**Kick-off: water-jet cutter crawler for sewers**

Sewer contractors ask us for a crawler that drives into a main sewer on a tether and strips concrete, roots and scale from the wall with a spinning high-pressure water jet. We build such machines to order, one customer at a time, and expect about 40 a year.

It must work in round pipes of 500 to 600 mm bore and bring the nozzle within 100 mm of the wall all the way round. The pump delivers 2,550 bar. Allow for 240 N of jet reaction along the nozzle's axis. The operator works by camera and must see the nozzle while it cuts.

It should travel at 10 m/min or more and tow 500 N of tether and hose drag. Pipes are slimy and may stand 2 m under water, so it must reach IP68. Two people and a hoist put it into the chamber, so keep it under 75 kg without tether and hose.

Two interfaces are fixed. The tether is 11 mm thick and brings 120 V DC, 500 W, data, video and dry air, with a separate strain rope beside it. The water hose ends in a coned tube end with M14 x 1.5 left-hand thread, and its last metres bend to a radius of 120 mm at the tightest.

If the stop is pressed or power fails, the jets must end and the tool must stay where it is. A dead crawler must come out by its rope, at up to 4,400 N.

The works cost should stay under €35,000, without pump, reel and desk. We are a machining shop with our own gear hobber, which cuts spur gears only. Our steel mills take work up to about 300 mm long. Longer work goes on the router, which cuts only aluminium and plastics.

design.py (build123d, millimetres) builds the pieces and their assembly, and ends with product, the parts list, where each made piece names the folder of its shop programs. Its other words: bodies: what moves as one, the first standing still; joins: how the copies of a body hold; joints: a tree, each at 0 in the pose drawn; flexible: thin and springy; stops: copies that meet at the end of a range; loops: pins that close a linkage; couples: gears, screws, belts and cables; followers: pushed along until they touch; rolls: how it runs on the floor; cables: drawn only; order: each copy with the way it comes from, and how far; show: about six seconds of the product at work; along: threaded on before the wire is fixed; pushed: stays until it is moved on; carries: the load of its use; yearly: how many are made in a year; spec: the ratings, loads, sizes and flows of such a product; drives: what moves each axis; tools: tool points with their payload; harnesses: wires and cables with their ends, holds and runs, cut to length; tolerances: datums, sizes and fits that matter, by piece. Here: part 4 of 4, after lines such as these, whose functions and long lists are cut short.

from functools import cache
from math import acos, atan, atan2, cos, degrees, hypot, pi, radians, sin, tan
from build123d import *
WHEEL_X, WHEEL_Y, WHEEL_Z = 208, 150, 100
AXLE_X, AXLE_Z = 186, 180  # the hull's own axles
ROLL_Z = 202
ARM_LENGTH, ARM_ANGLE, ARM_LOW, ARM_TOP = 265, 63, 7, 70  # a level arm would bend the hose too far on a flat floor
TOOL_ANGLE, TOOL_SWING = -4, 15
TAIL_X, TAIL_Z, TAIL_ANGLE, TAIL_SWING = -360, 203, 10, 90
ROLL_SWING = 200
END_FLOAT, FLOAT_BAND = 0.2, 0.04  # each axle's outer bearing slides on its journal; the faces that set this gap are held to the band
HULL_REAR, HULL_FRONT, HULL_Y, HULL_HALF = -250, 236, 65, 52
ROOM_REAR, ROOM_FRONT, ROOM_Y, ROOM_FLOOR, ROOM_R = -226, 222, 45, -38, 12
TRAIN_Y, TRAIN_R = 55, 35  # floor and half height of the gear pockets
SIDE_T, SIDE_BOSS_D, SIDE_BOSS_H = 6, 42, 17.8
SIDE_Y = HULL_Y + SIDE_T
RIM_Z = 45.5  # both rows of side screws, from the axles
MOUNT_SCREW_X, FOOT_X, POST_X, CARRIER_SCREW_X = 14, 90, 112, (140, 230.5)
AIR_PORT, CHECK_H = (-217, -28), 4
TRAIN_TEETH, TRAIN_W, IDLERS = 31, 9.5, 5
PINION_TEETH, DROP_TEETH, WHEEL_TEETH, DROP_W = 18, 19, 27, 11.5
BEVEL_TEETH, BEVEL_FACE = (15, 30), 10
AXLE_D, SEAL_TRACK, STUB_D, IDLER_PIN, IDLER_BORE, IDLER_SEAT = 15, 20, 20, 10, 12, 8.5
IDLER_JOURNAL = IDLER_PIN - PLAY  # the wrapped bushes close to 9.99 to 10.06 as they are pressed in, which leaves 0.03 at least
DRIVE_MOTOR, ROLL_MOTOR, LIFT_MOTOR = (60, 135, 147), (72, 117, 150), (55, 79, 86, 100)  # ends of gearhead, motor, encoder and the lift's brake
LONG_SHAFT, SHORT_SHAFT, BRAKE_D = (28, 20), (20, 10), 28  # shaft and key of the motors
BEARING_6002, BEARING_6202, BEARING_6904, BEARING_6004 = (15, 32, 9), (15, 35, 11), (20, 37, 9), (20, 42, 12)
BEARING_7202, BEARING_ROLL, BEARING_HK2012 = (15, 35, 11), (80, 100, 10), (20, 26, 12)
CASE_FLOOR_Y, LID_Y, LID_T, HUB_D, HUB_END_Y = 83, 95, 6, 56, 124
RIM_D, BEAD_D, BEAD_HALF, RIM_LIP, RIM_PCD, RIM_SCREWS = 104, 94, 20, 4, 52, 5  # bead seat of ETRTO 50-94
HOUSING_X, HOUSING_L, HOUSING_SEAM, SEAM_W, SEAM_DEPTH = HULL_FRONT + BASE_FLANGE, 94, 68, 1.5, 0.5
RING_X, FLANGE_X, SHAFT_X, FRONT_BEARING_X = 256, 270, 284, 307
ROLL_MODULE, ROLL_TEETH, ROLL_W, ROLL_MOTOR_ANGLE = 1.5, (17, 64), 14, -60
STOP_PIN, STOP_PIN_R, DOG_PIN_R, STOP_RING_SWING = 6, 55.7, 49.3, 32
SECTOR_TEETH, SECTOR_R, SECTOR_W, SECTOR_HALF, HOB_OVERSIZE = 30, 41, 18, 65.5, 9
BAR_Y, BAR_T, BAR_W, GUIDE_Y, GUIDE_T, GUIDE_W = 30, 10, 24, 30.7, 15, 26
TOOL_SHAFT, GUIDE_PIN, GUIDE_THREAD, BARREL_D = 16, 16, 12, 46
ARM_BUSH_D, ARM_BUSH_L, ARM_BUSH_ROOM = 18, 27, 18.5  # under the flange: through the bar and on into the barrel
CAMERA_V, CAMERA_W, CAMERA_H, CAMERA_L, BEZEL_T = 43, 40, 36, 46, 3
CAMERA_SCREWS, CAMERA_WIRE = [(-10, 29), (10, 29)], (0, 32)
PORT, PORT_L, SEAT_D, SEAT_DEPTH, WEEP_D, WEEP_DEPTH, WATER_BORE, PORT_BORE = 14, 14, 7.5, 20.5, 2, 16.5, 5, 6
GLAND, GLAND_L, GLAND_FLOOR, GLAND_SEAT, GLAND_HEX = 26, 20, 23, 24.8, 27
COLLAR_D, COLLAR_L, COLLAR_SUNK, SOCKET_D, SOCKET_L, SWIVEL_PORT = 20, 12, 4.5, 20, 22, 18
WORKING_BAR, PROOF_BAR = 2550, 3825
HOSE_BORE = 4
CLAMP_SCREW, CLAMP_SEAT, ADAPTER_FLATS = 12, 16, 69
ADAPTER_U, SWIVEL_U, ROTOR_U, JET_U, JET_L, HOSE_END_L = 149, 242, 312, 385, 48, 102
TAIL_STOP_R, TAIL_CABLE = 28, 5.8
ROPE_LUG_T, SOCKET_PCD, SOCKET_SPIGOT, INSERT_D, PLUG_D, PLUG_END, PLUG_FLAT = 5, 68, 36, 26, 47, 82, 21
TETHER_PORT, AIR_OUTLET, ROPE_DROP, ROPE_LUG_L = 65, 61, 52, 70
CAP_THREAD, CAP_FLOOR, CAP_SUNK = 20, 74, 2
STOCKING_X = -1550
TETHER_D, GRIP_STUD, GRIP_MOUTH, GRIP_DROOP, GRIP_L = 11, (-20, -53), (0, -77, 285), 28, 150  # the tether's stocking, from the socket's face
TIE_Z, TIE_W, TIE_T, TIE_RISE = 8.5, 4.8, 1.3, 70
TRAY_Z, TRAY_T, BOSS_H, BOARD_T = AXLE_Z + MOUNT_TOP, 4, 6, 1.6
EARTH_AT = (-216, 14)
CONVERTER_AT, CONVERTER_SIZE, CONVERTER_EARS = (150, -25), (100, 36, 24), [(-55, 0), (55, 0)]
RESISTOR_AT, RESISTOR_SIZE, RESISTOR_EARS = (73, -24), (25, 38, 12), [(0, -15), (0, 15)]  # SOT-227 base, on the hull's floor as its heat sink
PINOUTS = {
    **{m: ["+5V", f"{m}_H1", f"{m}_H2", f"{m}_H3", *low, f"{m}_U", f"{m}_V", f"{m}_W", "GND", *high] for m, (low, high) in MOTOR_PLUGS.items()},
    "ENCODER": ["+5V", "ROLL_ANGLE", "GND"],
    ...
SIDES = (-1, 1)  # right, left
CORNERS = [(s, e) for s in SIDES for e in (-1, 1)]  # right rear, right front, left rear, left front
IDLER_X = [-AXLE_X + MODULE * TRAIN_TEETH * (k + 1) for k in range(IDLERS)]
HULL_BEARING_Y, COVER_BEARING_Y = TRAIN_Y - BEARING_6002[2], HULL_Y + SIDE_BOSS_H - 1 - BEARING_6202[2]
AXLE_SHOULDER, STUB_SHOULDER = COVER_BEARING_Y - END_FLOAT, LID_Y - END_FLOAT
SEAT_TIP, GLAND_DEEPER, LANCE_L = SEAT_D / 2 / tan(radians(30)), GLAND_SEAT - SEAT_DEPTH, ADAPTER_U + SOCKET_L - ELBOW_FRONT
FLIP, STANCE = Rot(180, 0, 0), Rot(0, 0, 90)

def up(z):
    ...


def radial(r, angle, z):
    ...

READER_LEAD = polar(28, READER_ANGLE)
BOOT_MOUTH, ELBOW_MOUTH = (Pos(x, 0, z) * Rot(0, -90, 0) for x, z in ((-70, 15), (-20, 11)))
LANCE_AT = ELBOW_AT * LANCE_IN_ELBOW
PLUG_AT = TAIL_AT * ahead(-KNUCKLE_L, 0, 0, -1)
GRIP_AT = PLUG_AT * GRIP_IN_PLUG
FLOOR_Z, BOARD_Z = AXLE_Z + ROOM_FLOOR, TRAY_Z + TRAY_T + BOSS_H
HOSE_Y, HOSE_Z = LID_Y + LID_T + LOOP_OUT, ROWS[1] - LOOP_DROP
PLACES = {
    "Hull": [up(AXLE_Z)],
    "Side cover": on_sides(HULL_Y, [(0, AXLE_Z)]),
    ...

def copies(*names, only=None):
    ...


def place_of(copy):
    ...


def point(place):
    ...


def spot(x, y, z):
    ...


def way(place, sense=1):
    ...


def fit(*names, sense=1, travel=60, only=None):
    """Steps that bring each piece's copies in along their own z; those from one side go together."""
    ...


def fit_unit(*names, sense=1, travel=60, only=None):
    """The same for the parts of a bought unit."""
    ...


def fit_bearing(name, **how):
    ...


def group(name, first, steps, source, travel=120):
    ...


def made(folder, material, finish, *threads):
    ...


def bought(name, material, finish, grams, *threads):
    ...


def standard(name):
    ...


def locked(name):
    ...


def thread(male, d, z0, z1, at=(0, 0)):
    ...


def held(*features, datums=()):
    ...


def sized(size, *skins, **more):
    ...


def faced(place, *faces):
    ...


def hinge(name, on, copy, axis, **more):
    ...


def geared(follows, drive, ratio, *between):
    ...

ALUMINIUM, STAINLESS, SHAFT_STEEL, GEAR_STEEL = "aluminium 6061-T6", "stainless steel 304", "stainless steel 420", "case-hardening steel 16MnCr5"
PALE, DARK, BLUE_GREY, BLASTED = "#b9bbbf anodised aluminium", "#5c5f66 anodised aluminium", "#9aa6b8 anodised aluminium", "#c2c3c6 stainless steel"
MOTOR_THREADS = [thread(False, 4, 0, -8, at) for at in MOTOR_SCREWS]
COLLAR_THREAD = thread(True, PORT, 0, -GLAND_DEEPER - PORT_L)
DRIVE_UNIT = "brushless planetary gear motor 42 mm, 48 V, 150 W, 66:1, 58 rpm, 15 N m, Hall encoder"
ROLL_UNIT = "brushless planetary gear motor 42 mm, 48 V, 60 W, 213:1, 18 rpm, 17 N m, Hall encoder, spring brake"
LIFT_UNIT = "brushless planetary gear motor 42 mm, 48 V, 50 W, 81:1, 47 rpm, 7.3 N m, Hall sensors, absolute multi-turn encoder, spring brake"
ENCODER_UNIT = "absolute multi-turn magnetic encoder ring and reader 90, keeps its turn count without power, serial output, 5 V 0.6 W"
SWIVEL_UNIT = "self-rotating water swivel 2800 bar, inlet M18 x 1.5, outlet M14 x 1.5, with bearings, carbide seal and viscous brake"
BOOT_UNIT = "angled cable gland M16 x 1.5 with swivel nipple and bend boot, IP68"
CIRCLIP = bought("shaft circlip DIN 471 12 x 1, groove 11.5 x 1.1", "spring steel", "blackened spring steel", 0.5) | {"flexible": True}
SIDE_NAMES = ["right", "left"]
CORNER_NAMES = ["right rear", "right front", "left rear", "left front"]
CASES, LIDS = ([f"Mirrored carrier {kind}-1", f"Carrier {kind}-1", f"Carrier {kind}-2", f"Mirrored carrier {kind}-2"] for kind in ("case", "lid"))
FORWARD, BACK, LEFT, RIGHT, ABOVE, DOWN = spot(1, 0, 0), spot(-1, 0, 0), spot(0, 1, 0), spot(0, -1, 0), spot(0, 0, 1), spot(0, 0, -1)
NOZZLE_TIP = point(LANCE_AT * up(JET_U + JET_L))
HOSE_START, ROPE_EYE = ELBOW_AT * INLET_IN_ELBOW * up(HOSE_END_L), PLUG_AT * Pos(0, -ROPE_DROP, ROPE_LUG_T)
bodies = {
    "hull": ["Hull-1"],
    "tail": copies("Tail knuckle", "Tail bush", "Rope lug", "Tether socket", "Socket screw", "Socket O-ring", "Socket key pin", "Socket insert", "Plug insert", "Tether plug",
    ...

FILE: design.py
joints = [
    hinge("tail hinge", "hull", "Tail knuckle-1", LEFT, moves="tail", range=[0, TAIL_SWING], holds_by="hand"),  # the rope lifts it, and it falls back on its stop
    hinge("head roll", "hull", "Hollow shaft-1", FORWARD, moves="head", range=[-ROLL_SWING, ROLL_SWING]),  # to its stops; with the hose on, the desk allows 180 right and 120 left
    hinge("roll motor", "hull", "Roll motor shaft-1", FORWARD),
    hinge("stop ring", "hull", "Stop ring-1", FORWARD, range=[-STOP_RING_SWING, STOP_RING_SWING]),
    hinge("arm lift", "head", "Lift shaft-1", RIGHT, moves="arm", range=[ARM_LOW - ARM_ANGLE, ARM_TOP - ARM_ANGLE]),
    hinge("worm", "head", "Worm-1", FORWARD),
    hinge("guide bar", "head", "Guide bar-1", RIGHT),
    hinge("tool carrier", "arm", "Tool shaft-1", RIGHT),
    hinge("tool pitch", "tool carrier", "Water elbow-1", RIGHT, moves="lance", range=[-TOOL_SWING, TOOL_SWING], holds_by=["Water elbow-1", "Tool shaft-1"]),
    hinge("nozzle spin", "lance", "Swivel rotor-1", way(LANCE_AT), moves="nozzle", holds_by="load"),  # the jets spin it
]
couples = [
    geared("roll motor", "head roll", ROLL_TEETH[1] / ROLL_TEETH[0], "Roll pinion-1", "Ring gear-1"),
    geared("worm", "arm lift", SECTOR_TEETH, "Worm-1", "Worm sector-1"),
]
pressed = [
    *[(c, "Hull-1") for c in copies("Idler pin", "Hull bearing outer ring")],
    *[(c, "Roll housing-1") for c in copies("Roll stop pin", "Roll bearing outer ring", "Roll seal", "Roll wiper")],
    *[(c, "Pinion block-1") for c in copies("Pinion block dowel")],
    *[(c, "Roll base-1") for c in copies("Roll base dowel")],
    *[(c, "Hollow shaft-1") for c in copies("Gear flange dowel")],
    *[(c, "Pinion sleeve-1") for c in copies("Needle bearing")],
    *[(c, "Gear flange-1") for c in copies("Dog pin", "Ring gear dowel")],
    *[(c, "Roll head-1") for c in copies("Lift housing dowel")],
    *[(c, "Lift housing-1") for c in copies("Lift bush", "Lift stop pin", "Lift seal")],
    *[(c, "Worm-1") for c in copies("Worm bearing inner ring")],
    *[(c, "Guide bar-1") for c in copies("Guide bush")],
    *[(c, "Tail fork-1") for c in copies("Tail pin", "Tail stop pin")],
    *[(c, "Tail knuckle-1") for c in copies("Tail bush")],
    *zip(copies("Idler bush", "Drop idler bush", "Arm bush"), copies("Idler gear", "Drop idler", "Arm bar")),
    ("Cross pin-1", "Tool carrier-1"), ("Socket key pin-1", "Tether socket-1"),
]
for k, corner in enumerate(CORNER_NAMES, 1):
    n, rear = (k + 1) // 2, k % 2
    axle = f"{'Rear' if rear else 'Front'} axle-{n}"
    bodies[f"{corner} wheel"] = copies("Wheel stub", "Wheel gear", "Case bearing inner ring", "Lid bearing inner ring", "Rim", "Rim ring", "Tyre", "Wheel washer",
                                       "Wheel bolt", only=[k]) + copies("Rim screw")[RIM_SCREWS * (k - 1):RIM_SCREWS * k]
    bodies[f"{corner} drop idler"] = copies("Drop idler", "Drop idler bush", only=[k])
    bodies[f"{corner} axle"] = [axle, *copies("Axle gear", "Hull bearing inner ring", "Cover bearing inner ring", "Drop pinion", "Pinion circlip", only=[k]),
                                *copies("Bevel wheel", "Bevel circlip", only=[n]) * rear]
    joints += [hinge(f"{corner} wheel", "hull", f"Rim-{k}", LEFT), hinge(f"{corner} drop idler", "hull", f"Drop idler-{k}", LEFT), hinge(f"{corner} axle", "hull", f"Axle gear-{k}", LEFT)]
    pressed += [(c, holder) for holder, names in (
        (axle, ["Hull bearing inner ring"]), (f"Side cover-{n}", ["Cover bearing outer ring", "Axle seal"]), (f"Wheel stub-{k}", ["Case bearing inner ring"]),
        (CASES[k - 1], ["Case bearing outer ring", "Drop idler pin"]), (LIDS[k - 1], ["Lid bearing outer ring"])) for c in copies(*names, only=[k])]
    pressed += [(c, LIDS[k - 1]) for c in copies("Wheel seal", only=[k, k + 4])] + [(c, CASES[k - 1]) for c in copies("Carrier dowel", only=[2 * k - 1, 2 * k])]
for n, (s, name) in enumerate(zip(SIDES, SIDE_NAMES), 1):
    rear, front = 2 * n - 1, 2 * n
    bodies[f"{name} motor"] = copies("Drive motor shaft", "Bevel pinion", only=[n]) + copies("Pinion bearing inner ring", only=[rear, front])
    pressed += [(c, f"Bevel pinion-{n}") for c in copies("Pinion bearing inner ring", only=[rear, front])]
    joints.append(hinge(f"{name} motor", "hull", f"Drive motor shaft-{n}", FORWARD))
    train = [(f"{name} rear axle", f"Axle gear-{rear}")]
    for k in range(1, IDLERS + 1):
        bodies[f"{name} idler {k}"] = copies("Idler gear", "Idler bush", only=[IDLERS * (n - 1) + k])
        train.append((f"{name} idler {k}", f"Idler gear-{IDLERS * (n - 1) + k}"))
        joints.append(hinge(train[-1][0], "hull", train[-1][1], LEFT))
    train.append((f"{name} front axle", f"Axle gear-{front}"))
    couples += [
        geared(f"{name} rear drop idler", f"{name} rear wheel", -WHEEL_TEETH / DROP_TEETH, f"Drop idler-{rear}", f"Wheel gear-{rear}"),
        geared(f"{name} rear axle", f"{name} rear drop idler", -DROP_TEETH / PINION_TEETH, f"Drop pinion-{rear}", f"Drop idler-{rear}"),
        geared(f"{name} motor", f"{name} rear axle", -s * BEVEL_TEETH[1] / BEVEL_TEETH[0], f"Bevel pinion-{n}", f"Bevel wheel-{n}"),
        *[geared(b[0], a[0], -1, b[1], a[1]) for a, b in zip(train, train[1:])],
        geared(f"{name} front drop idler", f"{name} front axle", -PINION_TEETH / DROP_TEETH, f"Drop idler-{front}", f"Drop pinion-{front}"),
        geared(f"{name} front wheel", f"{name} front drop idler", -DROP_TEETH / WHEEL_TEETH, f"Wheel gear-{front}", f"Drop idler-{front}"),
    ]

order = [{"put": ["Hull-1"]}, *fit("Idler pin"), *fit_bearing("Hull bearing")]
order += group("roll unit", "Roll housing-1", [
    *fit("Roll stop pin", sense=-1), *fit_bearing("Roll bearing", sense=-1, only=[1]), *fit("Bearing spacer"), *fit_bearing("Roll bearing", only=[2]),
    *fit("Roll seal", sense=-1, only=[1]), *fit("Roll seal", only=[2]), *fit("Roll wiper", "Hollow shaft"), *fit("Gear flange dowel", "Stop ring", sense=-1),
    *group("roll gear", "Gear flange-1", [*fit("Dog pin"), *fit("Ring gear dowel", "Ring gear", sense=-1), *fit("Ring gear screw")], BACK),
    *fit("Gear flange screw"), *fit("Encoder ring", sense=-1),
    *group("roll drive", "Roll base-1", [*group("sleeve", "Pinion sleeve-1", fit("Needle bearing", only=[1]) + fit("Needle bearing", only=[2]), BACK),
                                         *fit("Roll pinion"), *fit("Pinion snap ring", sense=-1), *fit_unit("Roll motor", "Roll motor shaft", sense=-1),
                                         *fit("Roll motor screw", "Encoder reader", "Reader screw", "Roll housing O-ring")], BACK),
    *fit("Roll housing screw"), *fit("Roll base dowel", "Roll base O-ring", sense=-1)], FORWARD, 160)
order += fit("Roll base screw", travel=40)
for k, (corner, (s, e)) in enumerate(zip(CORNER_NAMES, CORNERS), 1):
    order += group(f"{corner} axle", bodies[f"{corner} axle"][0], fit("Axle gear", sense=-1, only=[k]), spot(0, s, 0))
for n, s in enumerate(SIDES, 1):
    order += [{"put": [f"{name}-{n}"], "path": [spot(0, -22 * s, 0), spot(0, 0, 100)]} for name in ("Bevel wheel", "Bevel circlip")]
order += [{"group": "drive motors", "steps": [
    {"put": ["Pinion block-1"]}, *[step for n in (1, 2) for step in group(f"pinion {n}", f"Bevel pinion-{n}", fit_bearing("Pinion bearing", only=[2 * n - 1]), BACK)],
    *fit_bearing("Pinion bearing", only=[2, 4]), *fit("Shank circlip"), *fit("Pinion block dowel", sense=-1),
    *group("motors", "Motor mount-1", [*fit_unit("Drive motor", "Drive motor shaft", sense=-1), *fit("Drive motor screw")], FORWARD), *fit("Pinion block screw")]},
          {"put": ["@drive motors"], "path": [spot(16, 0, 0), spot(0, 0, 110)]}, *fit("Motor mount screw")]
for k in range(1, 2 * IDLERS + 1):
    order += group(f"idler {k}", f"Idler gear-{k}", fit("Idler bush", sense=-1, only=[k]), way(place_of(f"Idler gear-{k}")))
order += fit("Side cover O-ring")
for n, s in enumerate(SIDES, 1):
    own = [2 * n - 1, 2 * n]
    order += group(f"side cover {n}", f"Side cover-{n}", [*fit_bearing("Cover bearing", sense=-1, only=own), *fit("Axle seal", only=own)], spot(0, s, 0))
order += fit("Side cover screw")
for k, (corner, (s, e)) in enumerate(zip(CORNER_NAMES, CORNERS), 1):
    out = spot(0, s, 0)
    # The bearing is pressed onto the stub by its inner ring, then into the case by a sleeve on its outer ring, before the gear covers it: no force passes the balls.
    stub = group(f"{corner} stub", f"Wheel stub-{k}", fit_bearing("Case bearing", sense=-1, only=[k]), out)
    order += group(f"{corner} case", CASES[k - 1], [*fit("Drop idler pin", only=[k]), *fit("Carrier dowel", only=[2 * k - 1, 2 * k]), *stub,
                                                   *fit("Pilot O-ring", sense=-1, only=[k])], out)
    order += [{"put": [f"Axle beam-{k}"], "from": LEFT, "travel": 200}] * (s < 0)
    order += fit("Drop pinion", "Pinion circlip", only=[k]) + fit("Wheel gear", travel=80, only=[k])
    order += group(f"{corner} drop idler", f"Drop idler-{k}", fit("Drop idler bush", sense=-1, only=[k]), out) + fit("Carrier O-ring", only=[k])
    order += group(f"{corner} lid", LIDS[k - 1], [*fit_bearing("Lid bearing", sense=-1, only=[k]), *fit("Wheel seal", sense=-1, only=[k]), *fit("Wheel seal", only=[k + 4])], out)
    order += fit("Carrier screw", only=[n for n, place in enumerate(PLACES["Carrier screw"], 1) if e * place.position.X > 0 and s * place.position.Y > 0])
order += [{"put": copies("Hose loop", "Hose saddle"), "from": LEFT, "travel": 60}, *fit("Hose loop screw")]
order += fit("Grease plug", "Tow lug", "Tow lug screw", "Side mount", "Left side mount", "Guide post", "Side mount screw", "Hose guide", "Eye bolt", "Rub pad", "Rub pad screw")
order += fit("Bracket spacer") + fit("Side bracket", only=[1]) + fit("Side bracket", sense=-1, only=[2]) + fit("Bracket screw", "Bracket bolt")
order += group("head", "Roll head-1", [
    *group("camera", "Camera housing-1", [*fit("Camera module", "Window O-ring", "Camera window", "Camera bezel", "Bezel screw"), *fit("Camera O-ring", sense=-1)], FORWARD),
    *fit("Camera screw seal", "Camera screw"), *fit_unit("Lift motor", "Lift motor shaft", sense=-1), *fit("Lift motor screw", "Worm coupling", "Lift housing dowel", "Fill valve"),
    *fit("Coupling set screw", travel=10), *fit("Head O-ring", sense=-1, travel=100)], FORWARD)
order += fit("Head screw") + group("lift gearbox", "Lift housing-1", [
    *group("worm", "Worm-1", [*fit_bearing("Worm bearing"), *fit("Worm key")], BACK),
    *fit("Worm spacer", sense=-1), {"put": ["Worm sector-1"], "from": DOWN, "travel": 70},
    *fit("Lift shaft", travel=120), *fit("Lift bush", "Lift stop pin"), *fit("Lift seal", sense=-1, only=[1, 3]), *fit("Lift seal", only=[2, 4]),
    *fit("Lift cover O-ring", "Lift cover", "Lift cover screw", "Lift housing O-ring")], FORWARD)
order += fit("Lift housing screw", "Window nozzle", "Nozzle valve")
order += group("tool carrier", "Tool carrier-1", [*group("right bar", "Arm bar-1", fit("Arm bush", only=[1]), RIGHT), *fit("Tool shaft", travel=130), *fit("Cross pin")], RIGHT)
order += group("left bar", "Arm bar-2", fit("Arm bush", only=[2]), LEFT) + fit("Arm washer", "Arm bolt")
order += group("guide bar", "Guide bar-1", fit("Guide bush"), RIGHT) + fit("Guide pin") + fit("Pitch stop key") + fit("Water elbow", "Elbow circlip", sense=-1)
order += fit("Clamp screw") + group("lance", "Lance-1", [
    *fit("Swivel adapter"), *fit("Lance sleeve", sense=-1, travel=170), *fit("Tube collar", sense=-1, only=[1])], way(LANCE_AT))
order += fit_unit("Swivel body", "Swivel rotor") + fit("Jet head", "Jet insert")
order += group("hose", "Hose end-1", [*fit("Hose gland", sense=-1), *fit("Tube collar", sense=-1, only=[2])], way(HOSE_START), 50)
order += group("fork", "Tail fork-1", [*fit("Fork O-ring"), *fit("Cable gland", only=[1])], BACK) + fit("Fork screw")
order += group("tail", "Tail knuckle-1", [
    *fit("Tail bush"), *fit("Cable gland", only=[2]), *fit("Rope lug"),
    *group("socket", "Tether socket-1", [*fit("Socket insert", "Socket key pin"), *fit("Socket O-ring", sense=-1, only=[1])], way(PLUG_AT)), *fit("Socket screw")], BACK, 180)
order += fit("Tail pin", "Tail stop pin")
order += fit("Earth washer", "Earth screw", "Braking resistor", "Resistor screw", "Converter", "Converter screw", "Tray post", "Board tray", "Tray screw", "Control board", "Power board", "Board screw", travel=120)
order += fit("Top cover O-ring", "Top cover", "Top cover screw", "Check valve", "Air elbow")
order += group("plug", "Tether plug-1", [*fit("Plug insert", sense=-1), *fit("Socket O-ring", sense=-1, only=[2]), *fit("Ring nut", travel=70),
                                         *fit_unit("Boot nipple", "Tether boot"), *fit("Air fitting", "Potting cap")], way(PLUG_AT))
order += fit("Tether stocking", "Stocking nut", travel=20) + [{"put": ["Cable tie-1"], "in_place": "tied"}]
for k, (corner, (s, e)) in enumerate(zip(CORNER_NAMES, CORNERS), 1):
    order += group(f"{corner} wheel", f"Rim-{k}", [*fit("Tyre", "Rim ring", sense=-1, only=[k]), *fit("Rim screw", only=range(RIM_SCREWS * (k - 1) + 1, RIM_SCREWS * k + 1))], spot(0, s, 0))
order += fit("Wheel washer", "Wheel bolt")


# ---- Wiring, inside the hull
def socket(board, ref, **more):
    return {"board": f"{board} board-1", "ref": ref, "after": BOARDS_IN, **more}


def end_on(copy, place, by="lead", **more):
    """An end at a place in the copy's own frame; the wires leave along its z."""
    place = place_of(copy) * place
    return {"on": copy, "by": by, "at": point(place), "out": way(place), "row": way(place * Rot(0, 90, 0)), **more}


def stuck(by, copy, x, y, z, along=FORWARD):
    return {"by": by, "on": copy, "at": spot(x, y, z), "along": along}


def motor_wires(motor, phase, amps):
    """Hall sensors and phases, with brake and encoder; what is left of the plug feeds the camera."""
    colours = {"+5V": "red", "GND": "black", "H1": "yellow", "H2": "pink", "H3": "blue", "U": "brown", "V": "orange", "W": "white", "FEED": "violet", "BRAKE": "grey",
               "ANGLE": "green", "LAMP": "violet", "+12V": "orange"}
    wires, taken = [], {"motor": [], "camera": []}
    for pin, net in enumerate(PINOUTS[motor], 1):
        kind = net.rpartition("_")[2]
        unit = "camera" if net in ("LAMP", "+12V", *taken["motor"]) else "motor"
        taken[unit].append(net)
        size, load = (phase, amps) if kind in ("U", "V", "W") else ("AWG28", 0.3 if unit == "camera" else 0.1)
        wires.append([net, f"board.{pin}", f"{unit}.{len(taken[unit])}", f"{size} silicone {colours[kind]}", load])
    return wires


def motor_lead(copy, sizes):
    return end_on(copy, up(-sizes[-1]) * FLIP, pitch=1.4)


def video_pair(start, end, start_pin, end_pin):
    cores = zip(PINOUTS["VIDEO"], ("pink", "white", "black"))  # the last is the screen's drain wire
    return {"kind": "screened twisted pair 2x0.05 with drain wire, robot cable", "d": 2.2, "from": start, "to": end,
            "cores": [[net, str(start_pin + k), str(end_pin + k), f"{colour} 0.05 mm2", 0.02] for k, (net, colour) in enumerate(cores)]}


BOARDS_IN = copies("Board screw")[-1]
CAMERA_PAIR = {"on": "Lift motor-1", "by": "PicoBlade 6", "at": spot(312, 0, ROLL_Z + 24), "row": LEFT}
TETHER_COLOURS = ("black", "blue", "orange", "violet", "white-blue", "white", "red", "grey", "pink", "yellow", "white-red", "brown", "green-yellow")
TETHER_CORES = [(net, str(pin), colour, 4.2 if net in ("RETURN", "+120V", "PE") else 0.1)
                for pin, (net, colour) in enumerate(zip([*PINOUTS["TETHER"], "PE"], TETHER_COLOURS), 1)]
harnesses = [
    {"name": "Tether", "after": "Air fitting-1",
     "ends": {"insert": end_on("Plug insert-1", up(14), "ferrule", pitch=1.6),  # crimped contacts, pushed home through the shell's open end
              "strip": {"by": "strip", "body": "tail", "at": point(place_of("Tether boot-1") * BOOT_MOUTH * up(-40)), "along": way(PLUG_AT, -1)},
              "reel": {"by": "open", "body": "tail", "at": point(GRIP_AT * up(GRIP_L + 40)), "out": way(GRIP_AT, -1)}},
     "holds": {"boot": {"by": "Tether boot-1", "at": point(place_of("Tether boot-1") * BOOT_MOUTH * up(-10)), "along": way(PLUG_AT)},
               "stocking": {"by": "Tether stocking-1", "at": point(GRIP_AT * up(20)), "along": way(GRIP_AT), "after": "Tether stocking-1"}},
     "runs": [["reel", 170, "stocking", 192, "boot", 30, "strip"], ["strip", 85, point(place_of("Tether boot-1") * up(4)), point(PLUG_AT * Pos(0, -8, TETHER_PORT - 2)), "insert"]],
     "cables": [{"kind": "blue PUR hybrid tether, 600 V, 3x1.5, five screened pairs, an air tube and an aramid braid of 5 kN", "d": TETHER_D, "from": "reel", "to": "strip",
                 "cores": [[net, pin, pin, f"{colour} {1.5 if amps > 1 else 0.25} mm2", amps] for net, pin, colour, amps in TETHER_CORES]}],
     "wires": [[net, f"strip.{pin}", f"insert.{pin}", f"{1.5 if amps > 1 else 0.25} mm2 PTFE 600 V {colour}", amps] for net, pin, colour, amps in TETHER_CORES]},
    {"name": "Purge air", "after": "@plug",
     "ends": {"plug": end_on("Air fitting-1", up(17), "fitting"), "cover": end_on("Air elbow-1", ELBOW_MOUTH, "fitting")},
     "runs": [["plug", 302, spot(-492, 0, 292), point(PLUG_AT * Pos(0, TIE_RISE - 0.5, TIE_Z)), spot(-330, -22, 284), "cover"]],
     "cables": [{"kind": "blue PU hose 6x4", "d": 6, "from": "plug", "to": "cover"}]},
    {"name": "Tail", "after": "Tail stop pin-2",
     "ends": {"socket": end_on("Socket insert-1", FLIP, "mould"),  # soldered into the insert's cups, then potted
              "strip": {"by": "strip", "at": spot(HULL_REAR + 10, 0, TAIL_Z), "along": FORWARD},
              "board": socket("Power", "J1", fitted_in_place=True),
              "earth": {"on": "Earth screw-1", "by": "ring M4", "at": spot(*EARTH_AT, FLOOR_Z + 0.5), "out": FORWARD, "row": ABOVE, "after": "Earth screw-1", "fitted_in_place": True}},
     "holds": {f"gland {k}": {"by": f"Cable gland-{k}", "at": point(place * up(10)), "along": way(place)} for k, place in enumerate(PLACES["Cable gland"], 1)},
     "runs": [["socket", 34, "gland 2", 156, spot(TAIL_X, 0, 195), "gland 1", 40, "strip"], ["strip", 85, spot(-216, 3, 216), spot(-214, 5, 240), spot(-206, 6, 247), "board"],
              ["strip", 105, spot(-212, 2, 198), spot(-190, 10, 165), "earth"]],
     "cables": [{"kind": "3x0.5 + 5x2x0.08 robot cable, screened pairs, 600 V", "d": TAIL_CABLE, "from": "socket", "to": "strip",
                 "cores": [[net, pin, pin, f"{colour} {0.5 if amps > 1 else 0.08} mm2", amps] for net, pin, colour, amps in TETHER_CORES]}],
     "wires": [[net, f"strip.{pin}", "earth.1" if net == "PE" else f"board.{pin}", f"{0.5 if amps > 1 else 0.08} mm2 PTFE 600 V {colour}", amps]
               for net, pin, colour, amps in TETHER_CORES]},
    {"name": "Converter feed", "after": "Converter screw-2",
     "ends": {"converter": end_on("Converter-1", Pos(-CONVERTER_SIZE[0] / 2, 11, 10) * Rot(0, -90, 0)), "board": socket("Power", "J2")},
     "holds": {"front": stuck("tape", "Hull-1", 42, 0, FLOOR_Z + 1.6), "rear": stuck("tape", "Hull-1", -190, 0, FLOOR_Z + 1.6),
               "wall": stuck("tape", "Hull-1", ROOM_REAR + 1.6, -14, 190, ABOVE)},
     "runs": [{"via": ["converter", 64, "front", 238, spot(-70, 0, 144), spot(-120, 0, 152), spot(-150, 0, 152), "rear", 70, "wall", 90, spot(-220, -14, 235), spot(-205, -13, 248), "board"], "cover": "twisted"}],
     "wires": [["FEED", "board.1", "converter.1", "AWG20 PTFE red", 4.2], ["RETURN", "board.2", "converter.2", "AWG20 PTFE black", 4.2]]},
    {"name": "Motor supply", "after": BOARDS_IN,
     "ends": {"converter": end_on("Converter-1", Pos(-CONVERTER_SIZE[0] / 2 + 8, 0, CONVERTER_SIZE[2])), "board": socket("Control", "J1")},
     "holds": {"wall": stuck("tape", "Hull-1", 96, 2.2 - ROOM_Y, 208, ABOVE), "top": stuck("glue", "Control board-1", -25, -21, BOARD_Z + 6)},
     "runs": [{"via": ["converter", 52, "wall", 145, spot(75, -32, 234), spot(30, -25, 231), "top", 60, spot(-42, -26, 244), "board"], "cover": "twisted"}],
     "wires": [["GND", "converter.1", "board.1", "AWG16 PTFE black", 9.5], ["+48V", "converter.2", "board.2", "AWG16 PTFE red", 9.5]]},
    {"name": "Link", "after": BOARDS_IN,
     "ends": {"power": socket("Power", "J3"), "control": socket("Control", "J6")},
     "runs": [{"via": ["power", 45, "control"], "cover": "twisted"}],
     "wires": [[net, f"power.{pin}", f"control.{pin}", f"AWG28 silicone {colour}", 0.1]
               for pin, (net, colour) in enumerate(zip(PINOUTS["LINK"], ("blue", "yellow", "white", "brown", "orange", "violet", "grey", "pink")), 1)]},
    {"name": "Braking resistor", "after": BOARDS_IN,
     "ends": {"resistor": end_on("Braking resistor-1", up(RESISTOR_SIZE[2])), "board": socket("Control", "J8")},
     "holds": {"floor": stuck("tape", "Hull-1", 56, 10, FLOOR_Z + 1.6, LEFT), "wall": stuck("tape", "Hull-1", 98, ROOM_Y - 1.6, 205, ABOVE),
               "top": stuck("glue", "Control board-1", -25, 21.5, BOARD_Z + 5)},
     "runs": [{"via": ["resistor", 50, "floor", 110, spot(75, 40, 150), "wall", 148, spot(75, 32, 238), spot(30, 25, 231), "top", 65, spot(-45, 32, 244), "board"], "cover": "twisted"}],
     "wires": [[net, f"board.{pin}", f"resistor.{pin}", "AWG22 PTFE white", 2.5] for pin, net in enumerate(PINOUTS["RESISTOR"], 1)]},
    *[{"name": f"{name.title()} drive", "after": BOARDS_IN,
       "ends": {"motor": motor_lead(f"Drive motor-{n}", DRIVE_MOTOR), "board": socket("Control", f"J{n + 1}", keyed=f"marker sleeve {name.upper()}")},
       "runs": [{"via": ["motor", 95, spot(70, s * 30, 198), spot(84, s * 32, 210), "board"], "cover": "braid"}],
       "wires": motor_wires(name.upper(), "AWG22", 3.2)} for n, (s, name) in enumerate(zip(SIDES, SIDE_NAMES), 1)],
    {"name": "Roll drive", "after": BOARDS_IN,
     "ends": {"motor": end_on("Roll motor-1", radial(18, 90 - ROLL_MOTOR_ANGLE, 8 - ROLL_MOTOR[-1]), pitch=1.4), "board": socket("Control", "J4")},
     "runs": [["motor", 55, spot(82, 16, 210), "board"]],
     "wires": motor_wires("ROLL", "AWG24", 1.3)},
    {"name": "Roll encoder", "after": BOARDS_IN,
     "ends": {"reader": end_on("Encoder reader-1", Pos(*READER_LEAD) * FLIP), "board": socket("Control", "J7")},
     "holds": {"converter": stuck("tape", "Converter-1", 160, -16, FLOOR_Z + CONVERTER_SIZE[2] + 1.2), "wall": stuck("tape", "Hull-1", 106, 1.2 - ROOM_Y, 216, ABOVE),
               "top": stuck("glue", "Control board-1", -25, -12, BOARD_Z + 5)},
     "runs": [{"via": ["reader", 100, "converter", 92, "wall", 150, spot(85, -30, 238), spot(40, -15, 231), "top", 50, "board"], "cover": "twisted"}],
     "wires": [[net, f"reader.{pin}", f"board.{pin}", f"AWG28 silicone {colour}", 0.1] for pin, (net, colour) in enumerate(zip(PINOUTS["ENCODER"], ("red", "white", "black")), 1)]},
    {"name": "Camera", "after": "Lift motor screw-4",
     "ends": {"camera": end_on("Camera module-1", Pos(0, CAMERA_WIRE[1] - CAMERA_V) * FLIP, pitch=1), "plug": {**CAMERA_PAIR, "out": FORWARD, "fitted_in_place": True}},
     "holds": {"gearhead": {"tie": "Lift motor-1", "at": spot(334, 0, ROLL_Z + 22.5), "along": FORWARD}},
     "runs": [["plug", 20, "gearhead", 60, "camera"]],
     "wires": [[net, to.replace("camera", "plug"), to, *rest] for net, _, to, *rest in motor_wires("LIFT", "AWG24", 1.1) if "camera" in to],
     "cables": [video_pair("plug", "camera", 4, 4)]},
    {"name": "Head", "after": "Lift motor screw-4",  # a loose bow between tongue and fork takes up the roll
     "ends": {"motor": motor_lead("Lift motor-1", LIFT_MOTOR), "camera": {**CAMERA_PAIR, "out": BACK, "mates": "Camera.plug"},
              "board": socket("Control", "J5"), "video": socket("Power", "J4")},
     "holds": {"tongue": {"tie": "Board tray-1", "at": spot(97, 0, TRAY_Z + TRAY_T + 3.2), "along": FORWARD, "after": BOARDS_IN},
               **{name: stuck("tape", "Hull-1", x, ROOM_Y - 1.3, 228) | {"after": BOARDS_IN} for name, x in (("rear wall", -95), ("front wall", 0))},
               "fork": {"at": spot(236, 0, ROLL_Z), "along": FORWARD},
               "brake": {"tie": "Lift motor-1", "at": spot(261, 0, ROLL_Z + BRAKE_D / 2 + 3.2), "along": spot(1, 0, 0.15)},
               "can": {"tie": "Lift motor-1", "at": spot(288, 0, ROLL_Z + 21.9), "along": FORWARD}},
     "runs": [{"via": ["board", 36, "tongue", 210, spot(126, -6, 230), spot(150, -28, 240), spot(176, -34, 216), spot(200, -12, 198), "fork"], "cover": "braid"},
              ["fork", 23, "motor"], ["fork", 32, "brake", 28, "can", 22, "camera"], ["video", 95, "rear wall", 96, "front wall", 118, spot(50, 18, 236), "tongue"]],
     "wires": motor_wires("LIFT", "AWG24", 1.1),
     "cables": [video_pair("video", "camera", 1, 4)]},
]

product = {
    "name": "Water-jet cutter crawler for sewer pipes",
    "yearly": 40,
    "pieces": {
        "Hull": made("hull", ALUMINIUM, PALE),
        "Side cover": made("side_cover", ALUMINIUM, PALE),
        "Side cover O-ring": bought("O-ring 310 x 2, NBR", "rubber NBR", "black rubber", 4),
        "Side cover screw": locked("ISO7380 M6x16"),
        "Top cover": made("top_cover", ALUMINIUM, BLUE_GREY),
        "Top cover O-ring": bought("O-ring 340 x 3, NBR", "rubber NBR", "black rubber", 9),
        "Top cover screw": locked("ISO4762 M5x16"),
        "Check valve": bought("check valve M10 x 1 to M6 with face seal, opens at 0.05 bar, 10 bar", "stainless steel 316", "stainless steel", 11,
                              thread(True, 10, 0, -7), thread(False, 6, CHECK_H, CHECK_H - 6.5)),
        "Air elbow": bought("push-in elbow M6, 6 mm tube, 10 bar", "pbt", "#2a6fd0 plastic", 9, thread(True, 6, 0, -5)),
        "Motor mount": made("motor_mount", ALUMINIUM, "aluminium"),
        "Motor mount screw": locked("ISO4762 M5x12"),
        "Pinion block": made("pinion_block", ALUMINIUM, "aluminium"),
        "Pinion block screw": locked("ISO4762 M5x30"),
        "Pinion block dowel": standard("ISO2338 5x12"),
        "Drive motor": bought(DRIVE_UNIT, "steel", "black steel", 1150, *MOTOR_THREADS),
        "Drive motor shaft": bought(DRIVE_UNIT, "steel C45", "steel", 32),
        "Drive motor screw": locked("ISO4762 M4x10"),
        "Bevel pinion": bought("bevel gear module 2, 15 teeth, on a shank 20 with keyed bore 12, hardened", "steel C45", "blackened steel", 99),
        "Pinion bearing outer ring": bought("ball bearing 6904 2RS, 20 x 37 x 9", "bearing steel", "ground steel", 25),
        "Pinion bearing inner ring": bought("ball bearing 6904 2RS, 20 x 37 x 9", "bearing steel", "ground steel", 13),
        "Shank circlip": bought("shaft circlip DIN 471 20 x 1.2, groove 19 x 1.3", "spring steel", "blackened spring steel", 1.3) | {"flexible": True},
        "Bevel wheel": bought("bevel gear module 2, 30 teeth, hexagon bore 13, hardened", "steel C45", "blackened steel", 202),
        "Bevel circlip": CIRCLIP,
        "Rear axle": made("rear_axle", SHAFT_STEEL, "stainless steel"),
        "Front axle": made("front_axle", SHAFT_STEEL, "stainless steel"),
        "Axle gear": made("axle_gear", GEAR_STEEL, "steel"),
        "Hull bearing outer ring": {"bought": "BEARING 6002"},
        "Hull bearing inner ring": {"bought": "BEARING 6002"},
        "Cover bearing outer ring": {"bought": "BEARING 6202"},
        "Cover bearing inner ring": {"bought": "BEARING 6202"},
        "Axle seal": bought("rotary shaft seal 20 x 35 x 5, type AS, nbr", "rubber", "black rubber", 7),
        "Idler pin": made("idler_pin", SHAFT_STEEL, "stainless steel"),
        "Idler gear": made("idler_gear", GEAR_STEEL, "steel"),
        "Idler bush": bought("wrapped composite bush 10 x 12 x 8", "bronze and PTFE on steel", "bronze", 2),
        "Carrier case": made("carrier_case", ALUMINIUM, DARK),
        "Mirrored carrier case": made("mirrored_carrier_case", ALUMINIUM, DARK),
        "Carrier lid": made("carrier_lid", ALUMINIUM, DARK),
        "Mirrored carrier lid": made("mirrored_carrier_lid", ALUMINIUM, DARK),
        "Carrier O-ring": bought("O-ring 110 x 2, NBR", "rubber NBR", "black rubber", 1.4),
        "Pilot O-ring": {"bought": "ORING 46x2"},
        "Carrier dowel": standard("ISO2338 5x12"),
        "Carrier screw": locked("ISO4762 M6x45"),
        "Hose loop": made("hose_loop", ALUMINIUM, DARK),
        "Hose saddle": made("hose_saddle", ALUMINIUM, DARK),
        "Hose loop screw": locked("ISO4762 M6x50"),
        "Grease plug": bought("screw plug M10 x 1 with bonded seal, hexagon socket, A2", STAINLESS, "stainless steel", 12, thread(True, 10, 0, -5.5)),
        "Drop pinion": made("drop_pinion", GEAR_STEEL, "steel"),
        "Pinion circlip": CIRCLIP,
        "Drop idler pin": made("drop_idler_pin", SHAFT_STEEL, "stainless steel"),
        "Drop idler": made("drop_idler", GEAR_STEEL, "steel"),
        "Drop idler bush": bought("wrapped composite bush 10 x 12 x 10", "bronze and PTFE on steel", "bronze", 2.5),
        "Wheel stub": made("wheel_stub", SHAFT_STEEL, "stainless steel"),
        "Wheel gear": made("wheel_gear", GEAR_STEEL, "steel"),
        "Case bearing outer ring": {"bought": "BEARING 6004"},
        "Case bearing inner ring": {"bought": "BEARING 6004"},
        "Lid bearing outer ring": {"bought": "BEARING 6004"},
        "Lid bearing inner ring": {"bought": "BEARING 6004"},
        "Wheel seal": bought("rotary shaft seal 20 x 35 x 7, type AS, nbr, stainless spring", "rubber", "black rubber", 10),
        "Rim": made("rim", ALUMINIUM, PALE),
        "Rim ring": made("rim_ring", ALUMINIUM, PALE),
        "Rim screw": locked("ISO4762 M5x25"),
        "Tyre": bought("pneumatic tyre 200 x 50 (50-94), grey, foam filled, 75 kg", "rubber", "#a3a5ab rubber", 620),
        "Wheel washer": bought("large washer ISO7093 M8, 24 x 2, A2", STAINLESS, "stainless steel", 6),
        "Wheel bolt": locked("ISO4017 M8x20"),
        "Axle beam": made("axle_beam", ALUMINIUM, DARK),
        "Tow lug": made("tow_lug", STAINLESS, BLASTED),
        "Tow lug screw": locked("ISO4762 M6x25"),
        "Side mount": made("side_mount", ALUMINIUM, PALE),
        "Left side mount": made("left_side_mount", ALUMINIUM, PALE),
        "Side mount screw": locked("ISO4762 M6x25"),
        "Side bracket": made("side_bracket", STAINLESS, BLASTED),
        "Bracket spacer": made("bracket_spacer", STAINLESS, BLASTED),
        "Bracket screw": locked("ISO4762 M6x45"),
        "Bracket bolt": locked("ISO4017 M8x20"),
        "Rub pad": made("rub_pad", "acetal (POM)", "black plastic"),
        "Rub pad screw": locked("ISO4762 M4x10"),
        "Guide post": made("guide_post", ALUMINIUM, DARK),
        "Hose guide": made("hose_guide", STAINLESS, BLASTED),
        "Eye bolt": bought("eye bolt M8, light pattern, stainless A2", STAINLESS, "stainless steel", 32, thread(True, 8, 0, -13)),
        "Roll base": made("roll_base", ALUMINIUM, PALE),
        "Roll base screw": locked("ISO4762 M6x25"),
        "Roll base dowel": standard("ISO2338 5x12"),
        "Roll base O-ring": bought("O-ring 91 x 2, NBR", "rubber NBR", "black rubber", 1.1),
        "Roll housing": made("roll_housing", ALUMINIUM, PALE),
        "Roll housing O-ring": {"bought": "ORING 115x2"},
        "Roll housing screw": locked("ISO10642 M4x16"),
        "Roll motor": bought(ROLL_UNIT, "steel", "black steel", 1100, *MOTOR_THREADS),
        "Roll motor shaft": bought(ROLL_UNIT, "steel C45", "steel", 32),
        "Roll motor screw": locked("ISO4762 M4x40"),
        "Roll pinion": made("roll_pinion", GEAR_STEEL, "steel"),
        "Pinion sleeve": made("pinion_sleeve", ALUMINIUM, "aluminium"),
        "Needle bearing": bought("drawn cup needle bearing HK2012, 20 x 26 x 12", "bearing steel", "bright steel", 14),
        "Pinion snap ring": bought("shaft circlip without lugs SW 20, groove 19.2 x 1.3", "spring steel", "blackened spring steel", 1) | {"flexible": True},
        "Ring gear": made("ring_gear", "alloy steel 42CrMo4", "steel"),
        "Ring gear screw": locked("ISO4762 M3x8"),
        "Ring gear dowel": standard("ISO2338 4x12"),
        "Gear flange": made("gear_flange", STAINLESS, BLASTED),
        "Gear flange screw": locked("ISO4762 M5x12"),
        "Gear flange dowel": standard("ISO2338 5x12"),
        "Dog pin": standard("ISO2338 6x12"),
        "Roll stop pin": standard("ISO2338 6x14"),
        "Stop ring": made("stop_ring", STAINLESS, BLASTED),
        "Encoder ring": bought(ENCODER_UNIT, "stainless steel 430", "black steel", 18),
        "Encoder reader": bought(ENCODER_UNIT, "aluminium", "black anodised aluminium", 12),
        "Reader screw": locked("ISO4762 M3x8"),
        "Roll bearing outer ring": bought("thin section bearing 80 x 100 x 10, radial, clearance C3, 15 kN", "bearing steel", "ground steel", 95),
        "Roll bearing inner ring": bought("thin section bearing 80 x 100 x 10, radial, clearance C3, 15 kN", "bearing steel", "ground steel", 55),
        "Bearing spacer": made("bearing_spacer", ALUMINIUM, "aluminium"),
        "Roll seal": bought("rotary shaft seal 90 x 110 x 7, type AS, nbr, stainless spring", "rubber", "black rubber", 38),
        "Roll wiper": bought("axial wiper seal 116 x 124 x 4, nbr", "rubber NBR", "black rubber", 6),
        "Hollow shaft": made("hollow_shaft", SHAFT_STEEL, BLASTED),
        "Roll head": made("roll_head", ALUMINIUM, PALE),
        "Head O-ring": {"bought": "ORING 77x2"},
        "Head screw": locked("ISO4762 M6x25"),
        "Fill valve": bought("angled gas fill valve M6 with face seal and cap, 10 bar", "stainless steel 316", "#1f7fd6 plastic", 18, thread(True, 6, 0, -6)),
        "Camera housing": made("camera_housing", ALUMINIUM, BLUE_GREY),
        "Camera screw": locked("ISO4762 M4x16"),
        "Camera screw seal": bought("bonded seal washer M4, 4.1 x 7 x 1, stainless with NBR lip", STAINLESS, "stainless steel", 0.2),
        "Camera O-ring": {"bought": "ORING 6x2"},
        "Camera module": bought("camera module 28 mm with LED ring, balanced video, 12 V 4 W", "aluminium", "black anodised aluminium", 22),
        "Window O-ring": {"bought": "ORING 28x2"},
        "Camera window": bought("sapphire window 32 x 3", "glass", "clear", 10),
        "Camera bezel": made("camera_bezel", STAINLESS, BLASTED),
        "Bezel screw": locked("ISO4762 M3x8"),
        "Window nozzle": bought("banjo blow nozzle M5 with sealing rings, spout 3 x 2", "stainless steel 316", "stainless steel", 4),
        "Nozzle valve": bought("banjo screw M5 with check valve, opens at 0.4 bar", "stainless steel 316", "stainless steel", 3, thread(True, 5, 1, -5)),
        "Lift motor": bought(LIFT_UNIT, "steel", "black steel", 650, *MOTOR_THREADS),
        "Lift motor shaft": bought(LIFT_UNIT, "steel C45", "steel", 32),
        "Lift motor screw": locked("ISO4762 M4x10"),
        "Lift housing": made("lift_housing", STAINLESS, BLASTED),
        "Lift housing O-ring": bought("O-ring 46 x 2, NBR", "rubber NBR", "black rubber", 0.6),
        "Lift housing screw": locked("ISO4762 M6x25"),
        "Lift housing dowel": standard("ISO2338 5x12"),
        "Lift cover": made("lift_cover", STAINLESS, BLASTED),
        "Lift cover O-ring": bought("O-ring 69 x 2, NBR", "rubber NBR", "black rubber", 0.8),
        "Lift cover screw": locked("ISO4762 M4x10"),
        "Worm": bought("worm shaft module 2.5, one start, right hand, for 50 centres, case-hardened and ground", GEAR_STEEL, "ground steel", 220),
        "Worm key": bought("parallel key DIN6885 A 4 x 4 x 10, steel C45", "steel C45", "bright steel", 1.1),
        "Worm coupling": made("worm_coupling", "alloy steel 42CrMo4", "steel"),
        "Coupling set screw": locked("ISO4026 M4x5"),
        "Worm spacer": made("worm_spacer", ALUMINIUM, "aluminium"),
        "Worm bearing outer ring": bought("angular contact ball bearing 7202 B, 15 x 35 x 11", "bearing steel", "ground steel", 32),
        "Worm bearing inner ring": bought("angular contact ball bearing 7202 B, 15 x 35 x 11", "bearing steel", "ground steel", 14),
        "Worm sector": bought("throated worm wheel module 2.5, 30 teeth, CuSn12Ni, cut to a sector, square bore 21", "phosphor bronze", "bronze", 320),
        "Lift shaft": made("lift_shaft", SHAFT_STEEL, "stainless steel"),
        "Lift bush": made("lift_bush", "phosphor bronze", "bronze"),

        "Lift stop pin": bought("dowel pin with puller thread ISO 8735 8 x 50, stainless", SHAFT_STEEL, "stainless steel", 18),  # set with sealant, and drawn to change the sector
        "Lift seal": bought("rotary shaft seal 20 x 30 x 4, type AS, nbr, stainless spring", "rubber", "black rubber", 4),
        "Arm bar": made("arm_bar", STAINLESS, BLASTED),
        "Arm bush": made("arm_bush", "phosphor bronze", "bronze"),
        "Arm washer": bought("large washer ISO7093 M8, 24 x 2, A2", STAINLESS, "stainless steel", 6),
        "Arm bolt": locked("ISO4017 M8x20"),
        "Guide bar": made("guide_bar", STAINLESS, BLASTED),
        "Guide bush": bought("flanged plain bush 16 x 18 x 15, flange 24, plastic", "acetal (POM) with solid lubricant", "dark grey plastic", 1.4),
        "Guide pin": made("guide_pin", SHAFT_STEEL, BLASTED),  # set with thread lock, which also seals the lift housing's hole
        "Tool carrier": made("tool_carrier", STAINLESS, BLASTED),
        "Tool shaft": made("tool_shaft", SHAFT_STEEL, "stainless steel"),
        "Cross pin": bought("hardened dowel pin 6 m6 x 40, martensitic stainless C1, ISO 8734", SHAFT_STEEL, "stainless steel", 8.8),
        "Pitch stop key": bought("parallel key DIN6885 A 5 x 5 x 25, stainless A4", "stainless steel 316", "stainless steel", 4.7),
        "Elbow circlip": bought("shaft circlip DIN 471 16 x 1, stainless, groove 15.2 x 1.1", "stainless spring steel 301", "stainless steel", 0.7) | {"flexible": True},
        "Water elbow": made("water_elbow", SHAFT_STEEL, BLASTED),
        "Clamp screw": bought("socket cap screw ISO 12474 M12 x 1.25 x 35, A4-80", "stainless steel 316", "stainless steel", 49, thread(True, CLAMP_SCREW, 0, -35)),
        "Hose end": bought("crimped hose end of a whip hose DN4, bend radius 120, coned, M14 x 1.5 left hand, 3000 bar, burst 7800 bar", "stainless steel 316", "stainless steel", 170, COLLAR_THREAD),
        "Hose gland": bought("high-pressure gland M26 x 1.5 for 14 mm tube, 4100 bar", "stainless steel 316", "stainless steel", 75, thread(True, GLAND, 1, -17)),
        "Tube collar": bought("high-pressure collar M14 x 1.5 left hand, 4100 bar", "stainless steel 316", "stainless steel", 15, thread(False, PORT, 0, COLLAR_L)),
        "Lance": bought("high-pressure tube 14 x 5, coned, M14 x 1.5 left hand, 4100 bar", "stainless steel 316", "stainless steel", 185,
                        COLLAR_THREAD, thread(True, PORT, LANCE_L - 5, LANCE_L + PORT_L)),
        "Lance sleeve": made("lance_sleeve", SHAFT_STEEL, "#5a5d60 stainless steel"),
        "Swivel adapter": made("swivel_adapter", SHAFT_STEEL, "#5a5d60 stainless steel"),
        "Swivel body": bought(SWIVEL_UNIT, "stainless steel 316", "#7c2262 paint", 420, thread(True, SWIVEL_PORT, 0, -PORT_L)),
        "Swivel rotor": bought(SWIVEL_UNIT, "stainless steel 316", "chrome", 420, thread(True, PORT, JET_U - ROTOR_U, JET_U - ROTOR_U + PORT_L)),
        "Jet head": made("jet_head", SHAFT_STEEL, "#5a5d60 stainless steel"),
        "Jet insert": bought("sapphire jet insert M5, 0.4 mm, 2800 bar", "stainless steel 316", "chrome", 1, thread(True, 5, 0, -5)),
        "Tail fork": made("tail_fork", STAINLESS, BLASTED),
        "Fork screw": locked("ISO4762 M8x35"),
        "Fork O-ring": {"bought": "ORING 22x2"},
        "Cable gland": bought("brass cable gland M16 x 1.5, cable 5 to 9 mm, IP68", "brass", "nickel-plated", 26, thread(True, 16, 0, -6)),
        "Tail knuckle": made("tail_knuckle", STAINLESS, BLASTED),
        "Tail bush": bought("flanged plain bush 16 x 18 x 9, flange 24, plastic", "acetal (POM) with solid lubricant", "dark grey plastic", 1),
        "Tail pin": made("tail_pin", SHAFT_STEEL, "stainless steel"),
        "Tail stop pin": bought("dowel pin with puller thread ISO 8735 6 x 20, stainless", SHAFT_STEEL, "stainless steel", 3.7),
        "Rope lug": made("rope_lug", SHAFT_STEEL, BLASTED),
        "Tether socket": made("tether_socket", STAINLESS, BLASTED),
        "Socket screw": locked("ISO4762 M4x16"),
        "Socket O-ring": {"bought": "ORING 33x2"},
        "Socket key pin": standard("ISO2338 4x16"),
        "Socket insert": bought("connector insert 26 mm, 12 pins and PE to the shell, 250 V 10 A", "PBT-GF30 V0", "black plastic", 14),
        "Plug insert": bought("connector insert 26 mm, 12 rear-release crimp sockets and PE to the shell, 250 V 10 A", "PBT-GF30 V0", "black plastic", 14),
        "Tether plug": made("tether_plug", ALUMINIUM, BLUE_GREY),
        "Ring nut": made("ring_nut", ALUMINIUM, BLUE_GREY),
        "Potting cap": bought("screw plug M20 x 1.5 with seal, hexagon socket, IP68", "PA6", "black plastic", 3, thread(True, CAP_THREAD, 0, -6)),
        "Tether boot": bought(BOOT_UNIT, "PA6", "#7f9cc0 plastic", 22),
        "Boot nipple": bought(BOOT_UNIT, "brass", "nickel-plated", 16, thread(True, 16, 0, -8)),
        "Tether stocking": bought("lace-up cable stocking 10 to 13 mm, with 3 mm wire lanyard and swaged stud M6, breaks at 5 kN", "stainless steel 316", "stainless steel", 45,
                                  thread(True, 6, ROPE_LUG_T, -9, GRIP_STUD)),
        "Stocking nut": standard("ISO4032 M6"),
        "Air fitting": bought("push-in pneumatic fitting M6, 6 mm tube, straight, 10 bar", "pbt", "#2a6fd0 plastic", 7, thread(True, 6, 0, -5)),
        "Cable tie": bought("cable tie 4.8 x 390, nylon, 220 N", "PA6", "black plastic", 3) | {"flexible": True},
        "Converter": bought("isolated DC/DC converter 120 V to 48 V, 500 W, baseplate cooled", "aluminium", "black anodised aluminium", 230),
        "Converter screw": locked("ISO4762 M4x10"),
        "Braking resistor": bought("thick-film power resistor 22 ohm, rated 200 W on a heat sink, SOT-227 base, with leads", "aluminium", "black plastic", 30),
        "Resistor screw": locked("ISO4762 M4x10"),
        "Earth washer": bought("serrated lock washer DIN 6798 A 4.3, A2", STAINLESS, "stainless steel", 0.1),
        "Earth screw": standard("ISO4762 M4x8 A2"),
        "Tray post": bought("hexagon standoff M4 x 65, male-female, 7 across flats", STAINLESS, "stainless steel", 21,
                            thread(True, 4, 0, -7), thread(False, 4, TRAY_Z - FLOOR_Z, TRAY_Z - FLOOR_Z - 9)),
        "Board tray": made("board_tray", "PA6", "white plastic"),
        "Tray screw": locked("ISO4762 M4x10"),
        "Control board": made("control_board", "FR4", "green"),
        "Power board": made("power_board", "FR4", "green"),
        "Board screw": standard("ISO4762 M3x8 A2"),
    },
    "bodies": bodies,
    "joins": [[a, b, "press"] for a, b in pressed] + [
        ["Encoder ring-1", "Gear flange-1", "glue"], ["Camera module-1", "Camera housing-1", "glue"], ["Socket insert-1", "Tether socket-1", "glue"],
        ["Plug insert-1", "Tether plug-1", "glue"], ["Cable tie-1", "Tether socket-1", "tie"]],
    "joints": joints,
    "stops": [{"joint": "tail hinge", "at": at, "between": ["Tail knuckle-1", "Tail stop pin-1"]} for at in (0, TAIL_SWING)]
             + [{"joint": "tool pitch", "at": at, "between": ["Water elbow-1", "Pitch stop key-1"]} for at in (-TOOL_SWING, TOOL_SWING)],
    "loops": [{"between": ["guide bar", "tool carrier"], "at": point(place_of("Guide pin-2")), "axis": RIGHT}],
    "couples": couples,
    "followers": [{"joint": "stop ring", "between": ["Stop ring-1", "Dog pin-1"], "pushed": True}],
    "rolls": {"along": FORWARD, "wheels": [[f"{corner} wheel", f"Tyre-{k}"] for k, corner in enumerate(CORNER_NAMES, 1)]},
    "drives": [
        *[{"joint": f"{name} rear wheel", "by": [f"Drive motor-{n}", f"Drive motor shaft-{n}"], "rated": 36, "peak": 54, "speed": 115} for n, name in enumerate(SIDE_NAMES, 1)],
        {"joint": "head roll", "by": ["Roll motor-1", "Roll motor shaft-1"], "rated": 60, "peak": 90, "speed": 28, "brake": True},
        {"joint": "arm lift", "by": ["Lift motor-1", "Lift motor shaft-1"], "rated": 85, "peak": 120, "speed": 9, "brake": True}],
    "tools": [{"on": "Jet head-1", "at": NOZZLE_TIP, "payload_kg": 24}],
    "carries": [{"on": ["Jet head-1"], "newtons": 240, "way": way(LANCE_AT, -1)}],
    # Rails: 120 V DC 4.2 A, isolated from earth, from the tether, fused on the power board; 48 V 10 A from the converter; 12 V and 5 V, 0.5 A each, made on the control board.
    # The tether's PE core earths the plug's shells, and the hull at the earth screw.
    # The stop button at the desk breaks two loops. STOP_A holds relay K1 and STOP_B the MOSFET Q4; they lie in series, so either cuts VM, the 48 V of all bridges,
    # and both brakes fall in. The tether's GND core is the reference of the RS-485 link and of all clamps.
    # PUMP_A and PUMP_B hold the pump's dump valve shut, through a safety relay that is reset by hand. Each is live only while its stop loop is closed and its side's
    # wheel bridge has over 39 V, so the jets end when the wheels lose their hold. The wheels have no brakes, so that a dead robot can be towed out.
    # Towed or running downhill, the motors feed VM: at 55 V a chopper that VM itself powers puts the braking resistor (J8, 2.5 A, 137 W) across it.
    # Right and left motor (3.2 A, 4.8 peak; fuses 4 A), roll motor (1.3 A) and lift motor (1.1 A; fuses 2 A): a fuse, a MOSFET bridge and three Hall inputs each, on J2 to J5.
    # Roll and lift brake: F2, Q1 and Q3, with their motors' wires. Roll encoder: J7. Lift encoder, camera supply and lamps (Q2): the head's loom. Hull pressure: two sensors on the board.
    # Video: a screened pair from the camera to J4 of the power board, past the bridges.
    "harnesses": harnesses,
    "cables": [
        # The water hose's last 3 m are a spiral whip DN4, 12 across in a 15 chafe sleeve, which bends to R 120 and loses 35 bar at 15 L/min.
        # The roll bends it to R 139 at the least, and a flat floor to R 222 under the lowered arm
        # From there it lies in a bow with 400 of slack and slides in loop and saddle, so its fitting feels no drag and 2.2 m of it share the roll's twist
        {"d": 15, "finish": "#f0a020 plastic", "through": [
            ["lance", point(HOSE_START), way(HOSE_START)], ["hull", spot(235, HOSE_Y - 2, 220), spot(-1, 0.1, -0.35)],
            *[["hull", spot(x, HOSE_Y, HOSE_Z), BACK] for x in (CARRIER_SCREW_X[0], -CARRIER_SCREW_X[0])], ["hull", spot(-WHEEL_X, HOSE_Y - 4, HOSE_Z + 2), BACK],
            ["hull", spot(-450, 130, 154), spot(-1, 0.3, -0.12)], ["hull", spot(-720, 340, 112), spot(-1, 0.9, -0.25)], ["hull", spot(-1080, 540, 30), spot(-1, -0.3, -0.1)],
            ["hull", spot(STOCKING_X, 0, 9), BACK]]},
        {"d": 17, "finish": "stainless steel", "through": [["hull", spot(x, 0, 9), BACK] for x in (STOCKING_X, STOCKING_X - 200)]},
        {"d": 6, "finish": "black rubber", "through": [  # strain rope, without its thimble and shackle
            ["tail", point(ROPE_EYE), way(PLUG_AT)], ["tail", spot(-740, -15, 200), BACK], ["tail", spot(-900, -15, 168), spot(-1, 0, -0.35)], ["hull", spot(STOCKING_X, 0, 9), BACK]]}],
    "order": order,
    "tolerances": {
        "Roll housing": held(sized("JS7", *[[BEARING_ROLL[1] / 2, 0, x + 5 - HOUSING_X] for x in (SHAFT_X, FRONT_BEARING_X)]),
                             faced(0.02, [49, 0, FRONT_BEARING_X - HOUSING_X]), datums=[[49, 0, SHAFT_X + BEARING_ROLL[2] - HOUSING_X]]),
        "Bearing spacer": held(faced(0.02, [42, 0, FRONT_BEARING_X - SHAFT_X - BEARING_ROLL[2]]), datums=[[42, 0, 0]]),
        "Hollow shaft": held(sized("js7", [BEARING_ROLL[0] / 2, 0, 5])),
        "Lift housing": held(sized("JS6", *[[0, s * 16, 14] for s in SIDES])),
        "Lift bush": held(sized("js6", [14, 0, 6])),
        "Arm bush": held(sized("js7", [ARM_BUSH_D / 2, 0, -BAR_T / 2]), sized("H7", [TOOL_SHAFT / 2, 0, -BAR_T / 2])),
        "Hull": held(sized("JS7", *[[x, s * (TRAIN_Y - 4), 0] for s in SIDES for x in IDLER_X], position=0.04),
                     faced(FLOAT_BAND, *[[e * AXLE_X, s * HULL_BEARING_Y, 15] for s, e in CORNERS], *[[50, s * HULL_Y, RIM_Z] for s in SIDES])),
        "Side cover": held(sized("H7", *[[x, 0, 2] for x in IDLER_X], position=0.035), faced(FLOAT_BAND, *[[e * AXLE_X, 16, SIDE_BOSS_H - 1] for e in (-1, 1)])),
        **dict.fromkeys(("Idler pin", "Drop idler pin"), held(sized("h6", [IDLER_JOURNAL / 2, 0, 15]), sized("js6", [IDLER_PIN / 2, 0, 4]))),
        **dict.fromkeys(("Front axle", "Rear axle"), held(faced(FLOAT_BAND, [8.5, 0, AXLE_SHOULDER]), datums=[[8, 0, TRAIN_Y]])),
        "Wheel stub": held(faced(FLOAT_BAND, [10.5, 0, STUB_SHOULDER]), datums=[[10.5, 0, CASE_FLOOR_Y]]),
        **dict.fromkeys(("Carrier case", "Mirrored carrier case"), held(faced(FLOAT_BAND, [0, -19, 0]), datums=[[0, -41, LID_Y - SIDE_Y]])),
        **dict.fromkeys(("Carrier lid", "Mirrored carrier lid"), held(faced(FLOAT_BAND, [0, -19, BEARING_6004[2]]), datums=[[0, -41, 0]]))},
    "show": [
        {"move": {"arm lift": -50}, "seconds": 1},
        {"move": {"roll": 300}, "seconds": 1.5},
        {"light": True, "move": {"arm lift": -5, "nozzle spin": 720}, "seconds": 1},
        {"move": {"head roll": 70, "nozzle spin": 1800}, "seconds": 1},
        {"move": {"head roll": -100, "nozzle spin": 3600, "roll": 360}, "seconds": 1.5},
        {"move": {"head roll": 0, "arm lift": 0, "nozzle spin": 4680}, "seconds": 1}],
    "spec": {"grams": 62000,
             "volts": 120, "watts": 500, "ip": 68, "use": "outdoor, wet",
             "flows": [{"of": "water", "bar": WORKING_BAR, "in": point(HOSE_START * up(-2)), "out": point(LANCE_AT * up(JET_U + JET_L / 2)), "bore": HOSE_BORE}],
             "loads": [{"on": "Rope lug-1", "newtons": 4400, "way": way(PLUG_AT), "at": point(ROPE_EYE)}, {"in": "Hull-1", "bar": 0.5}]},
}
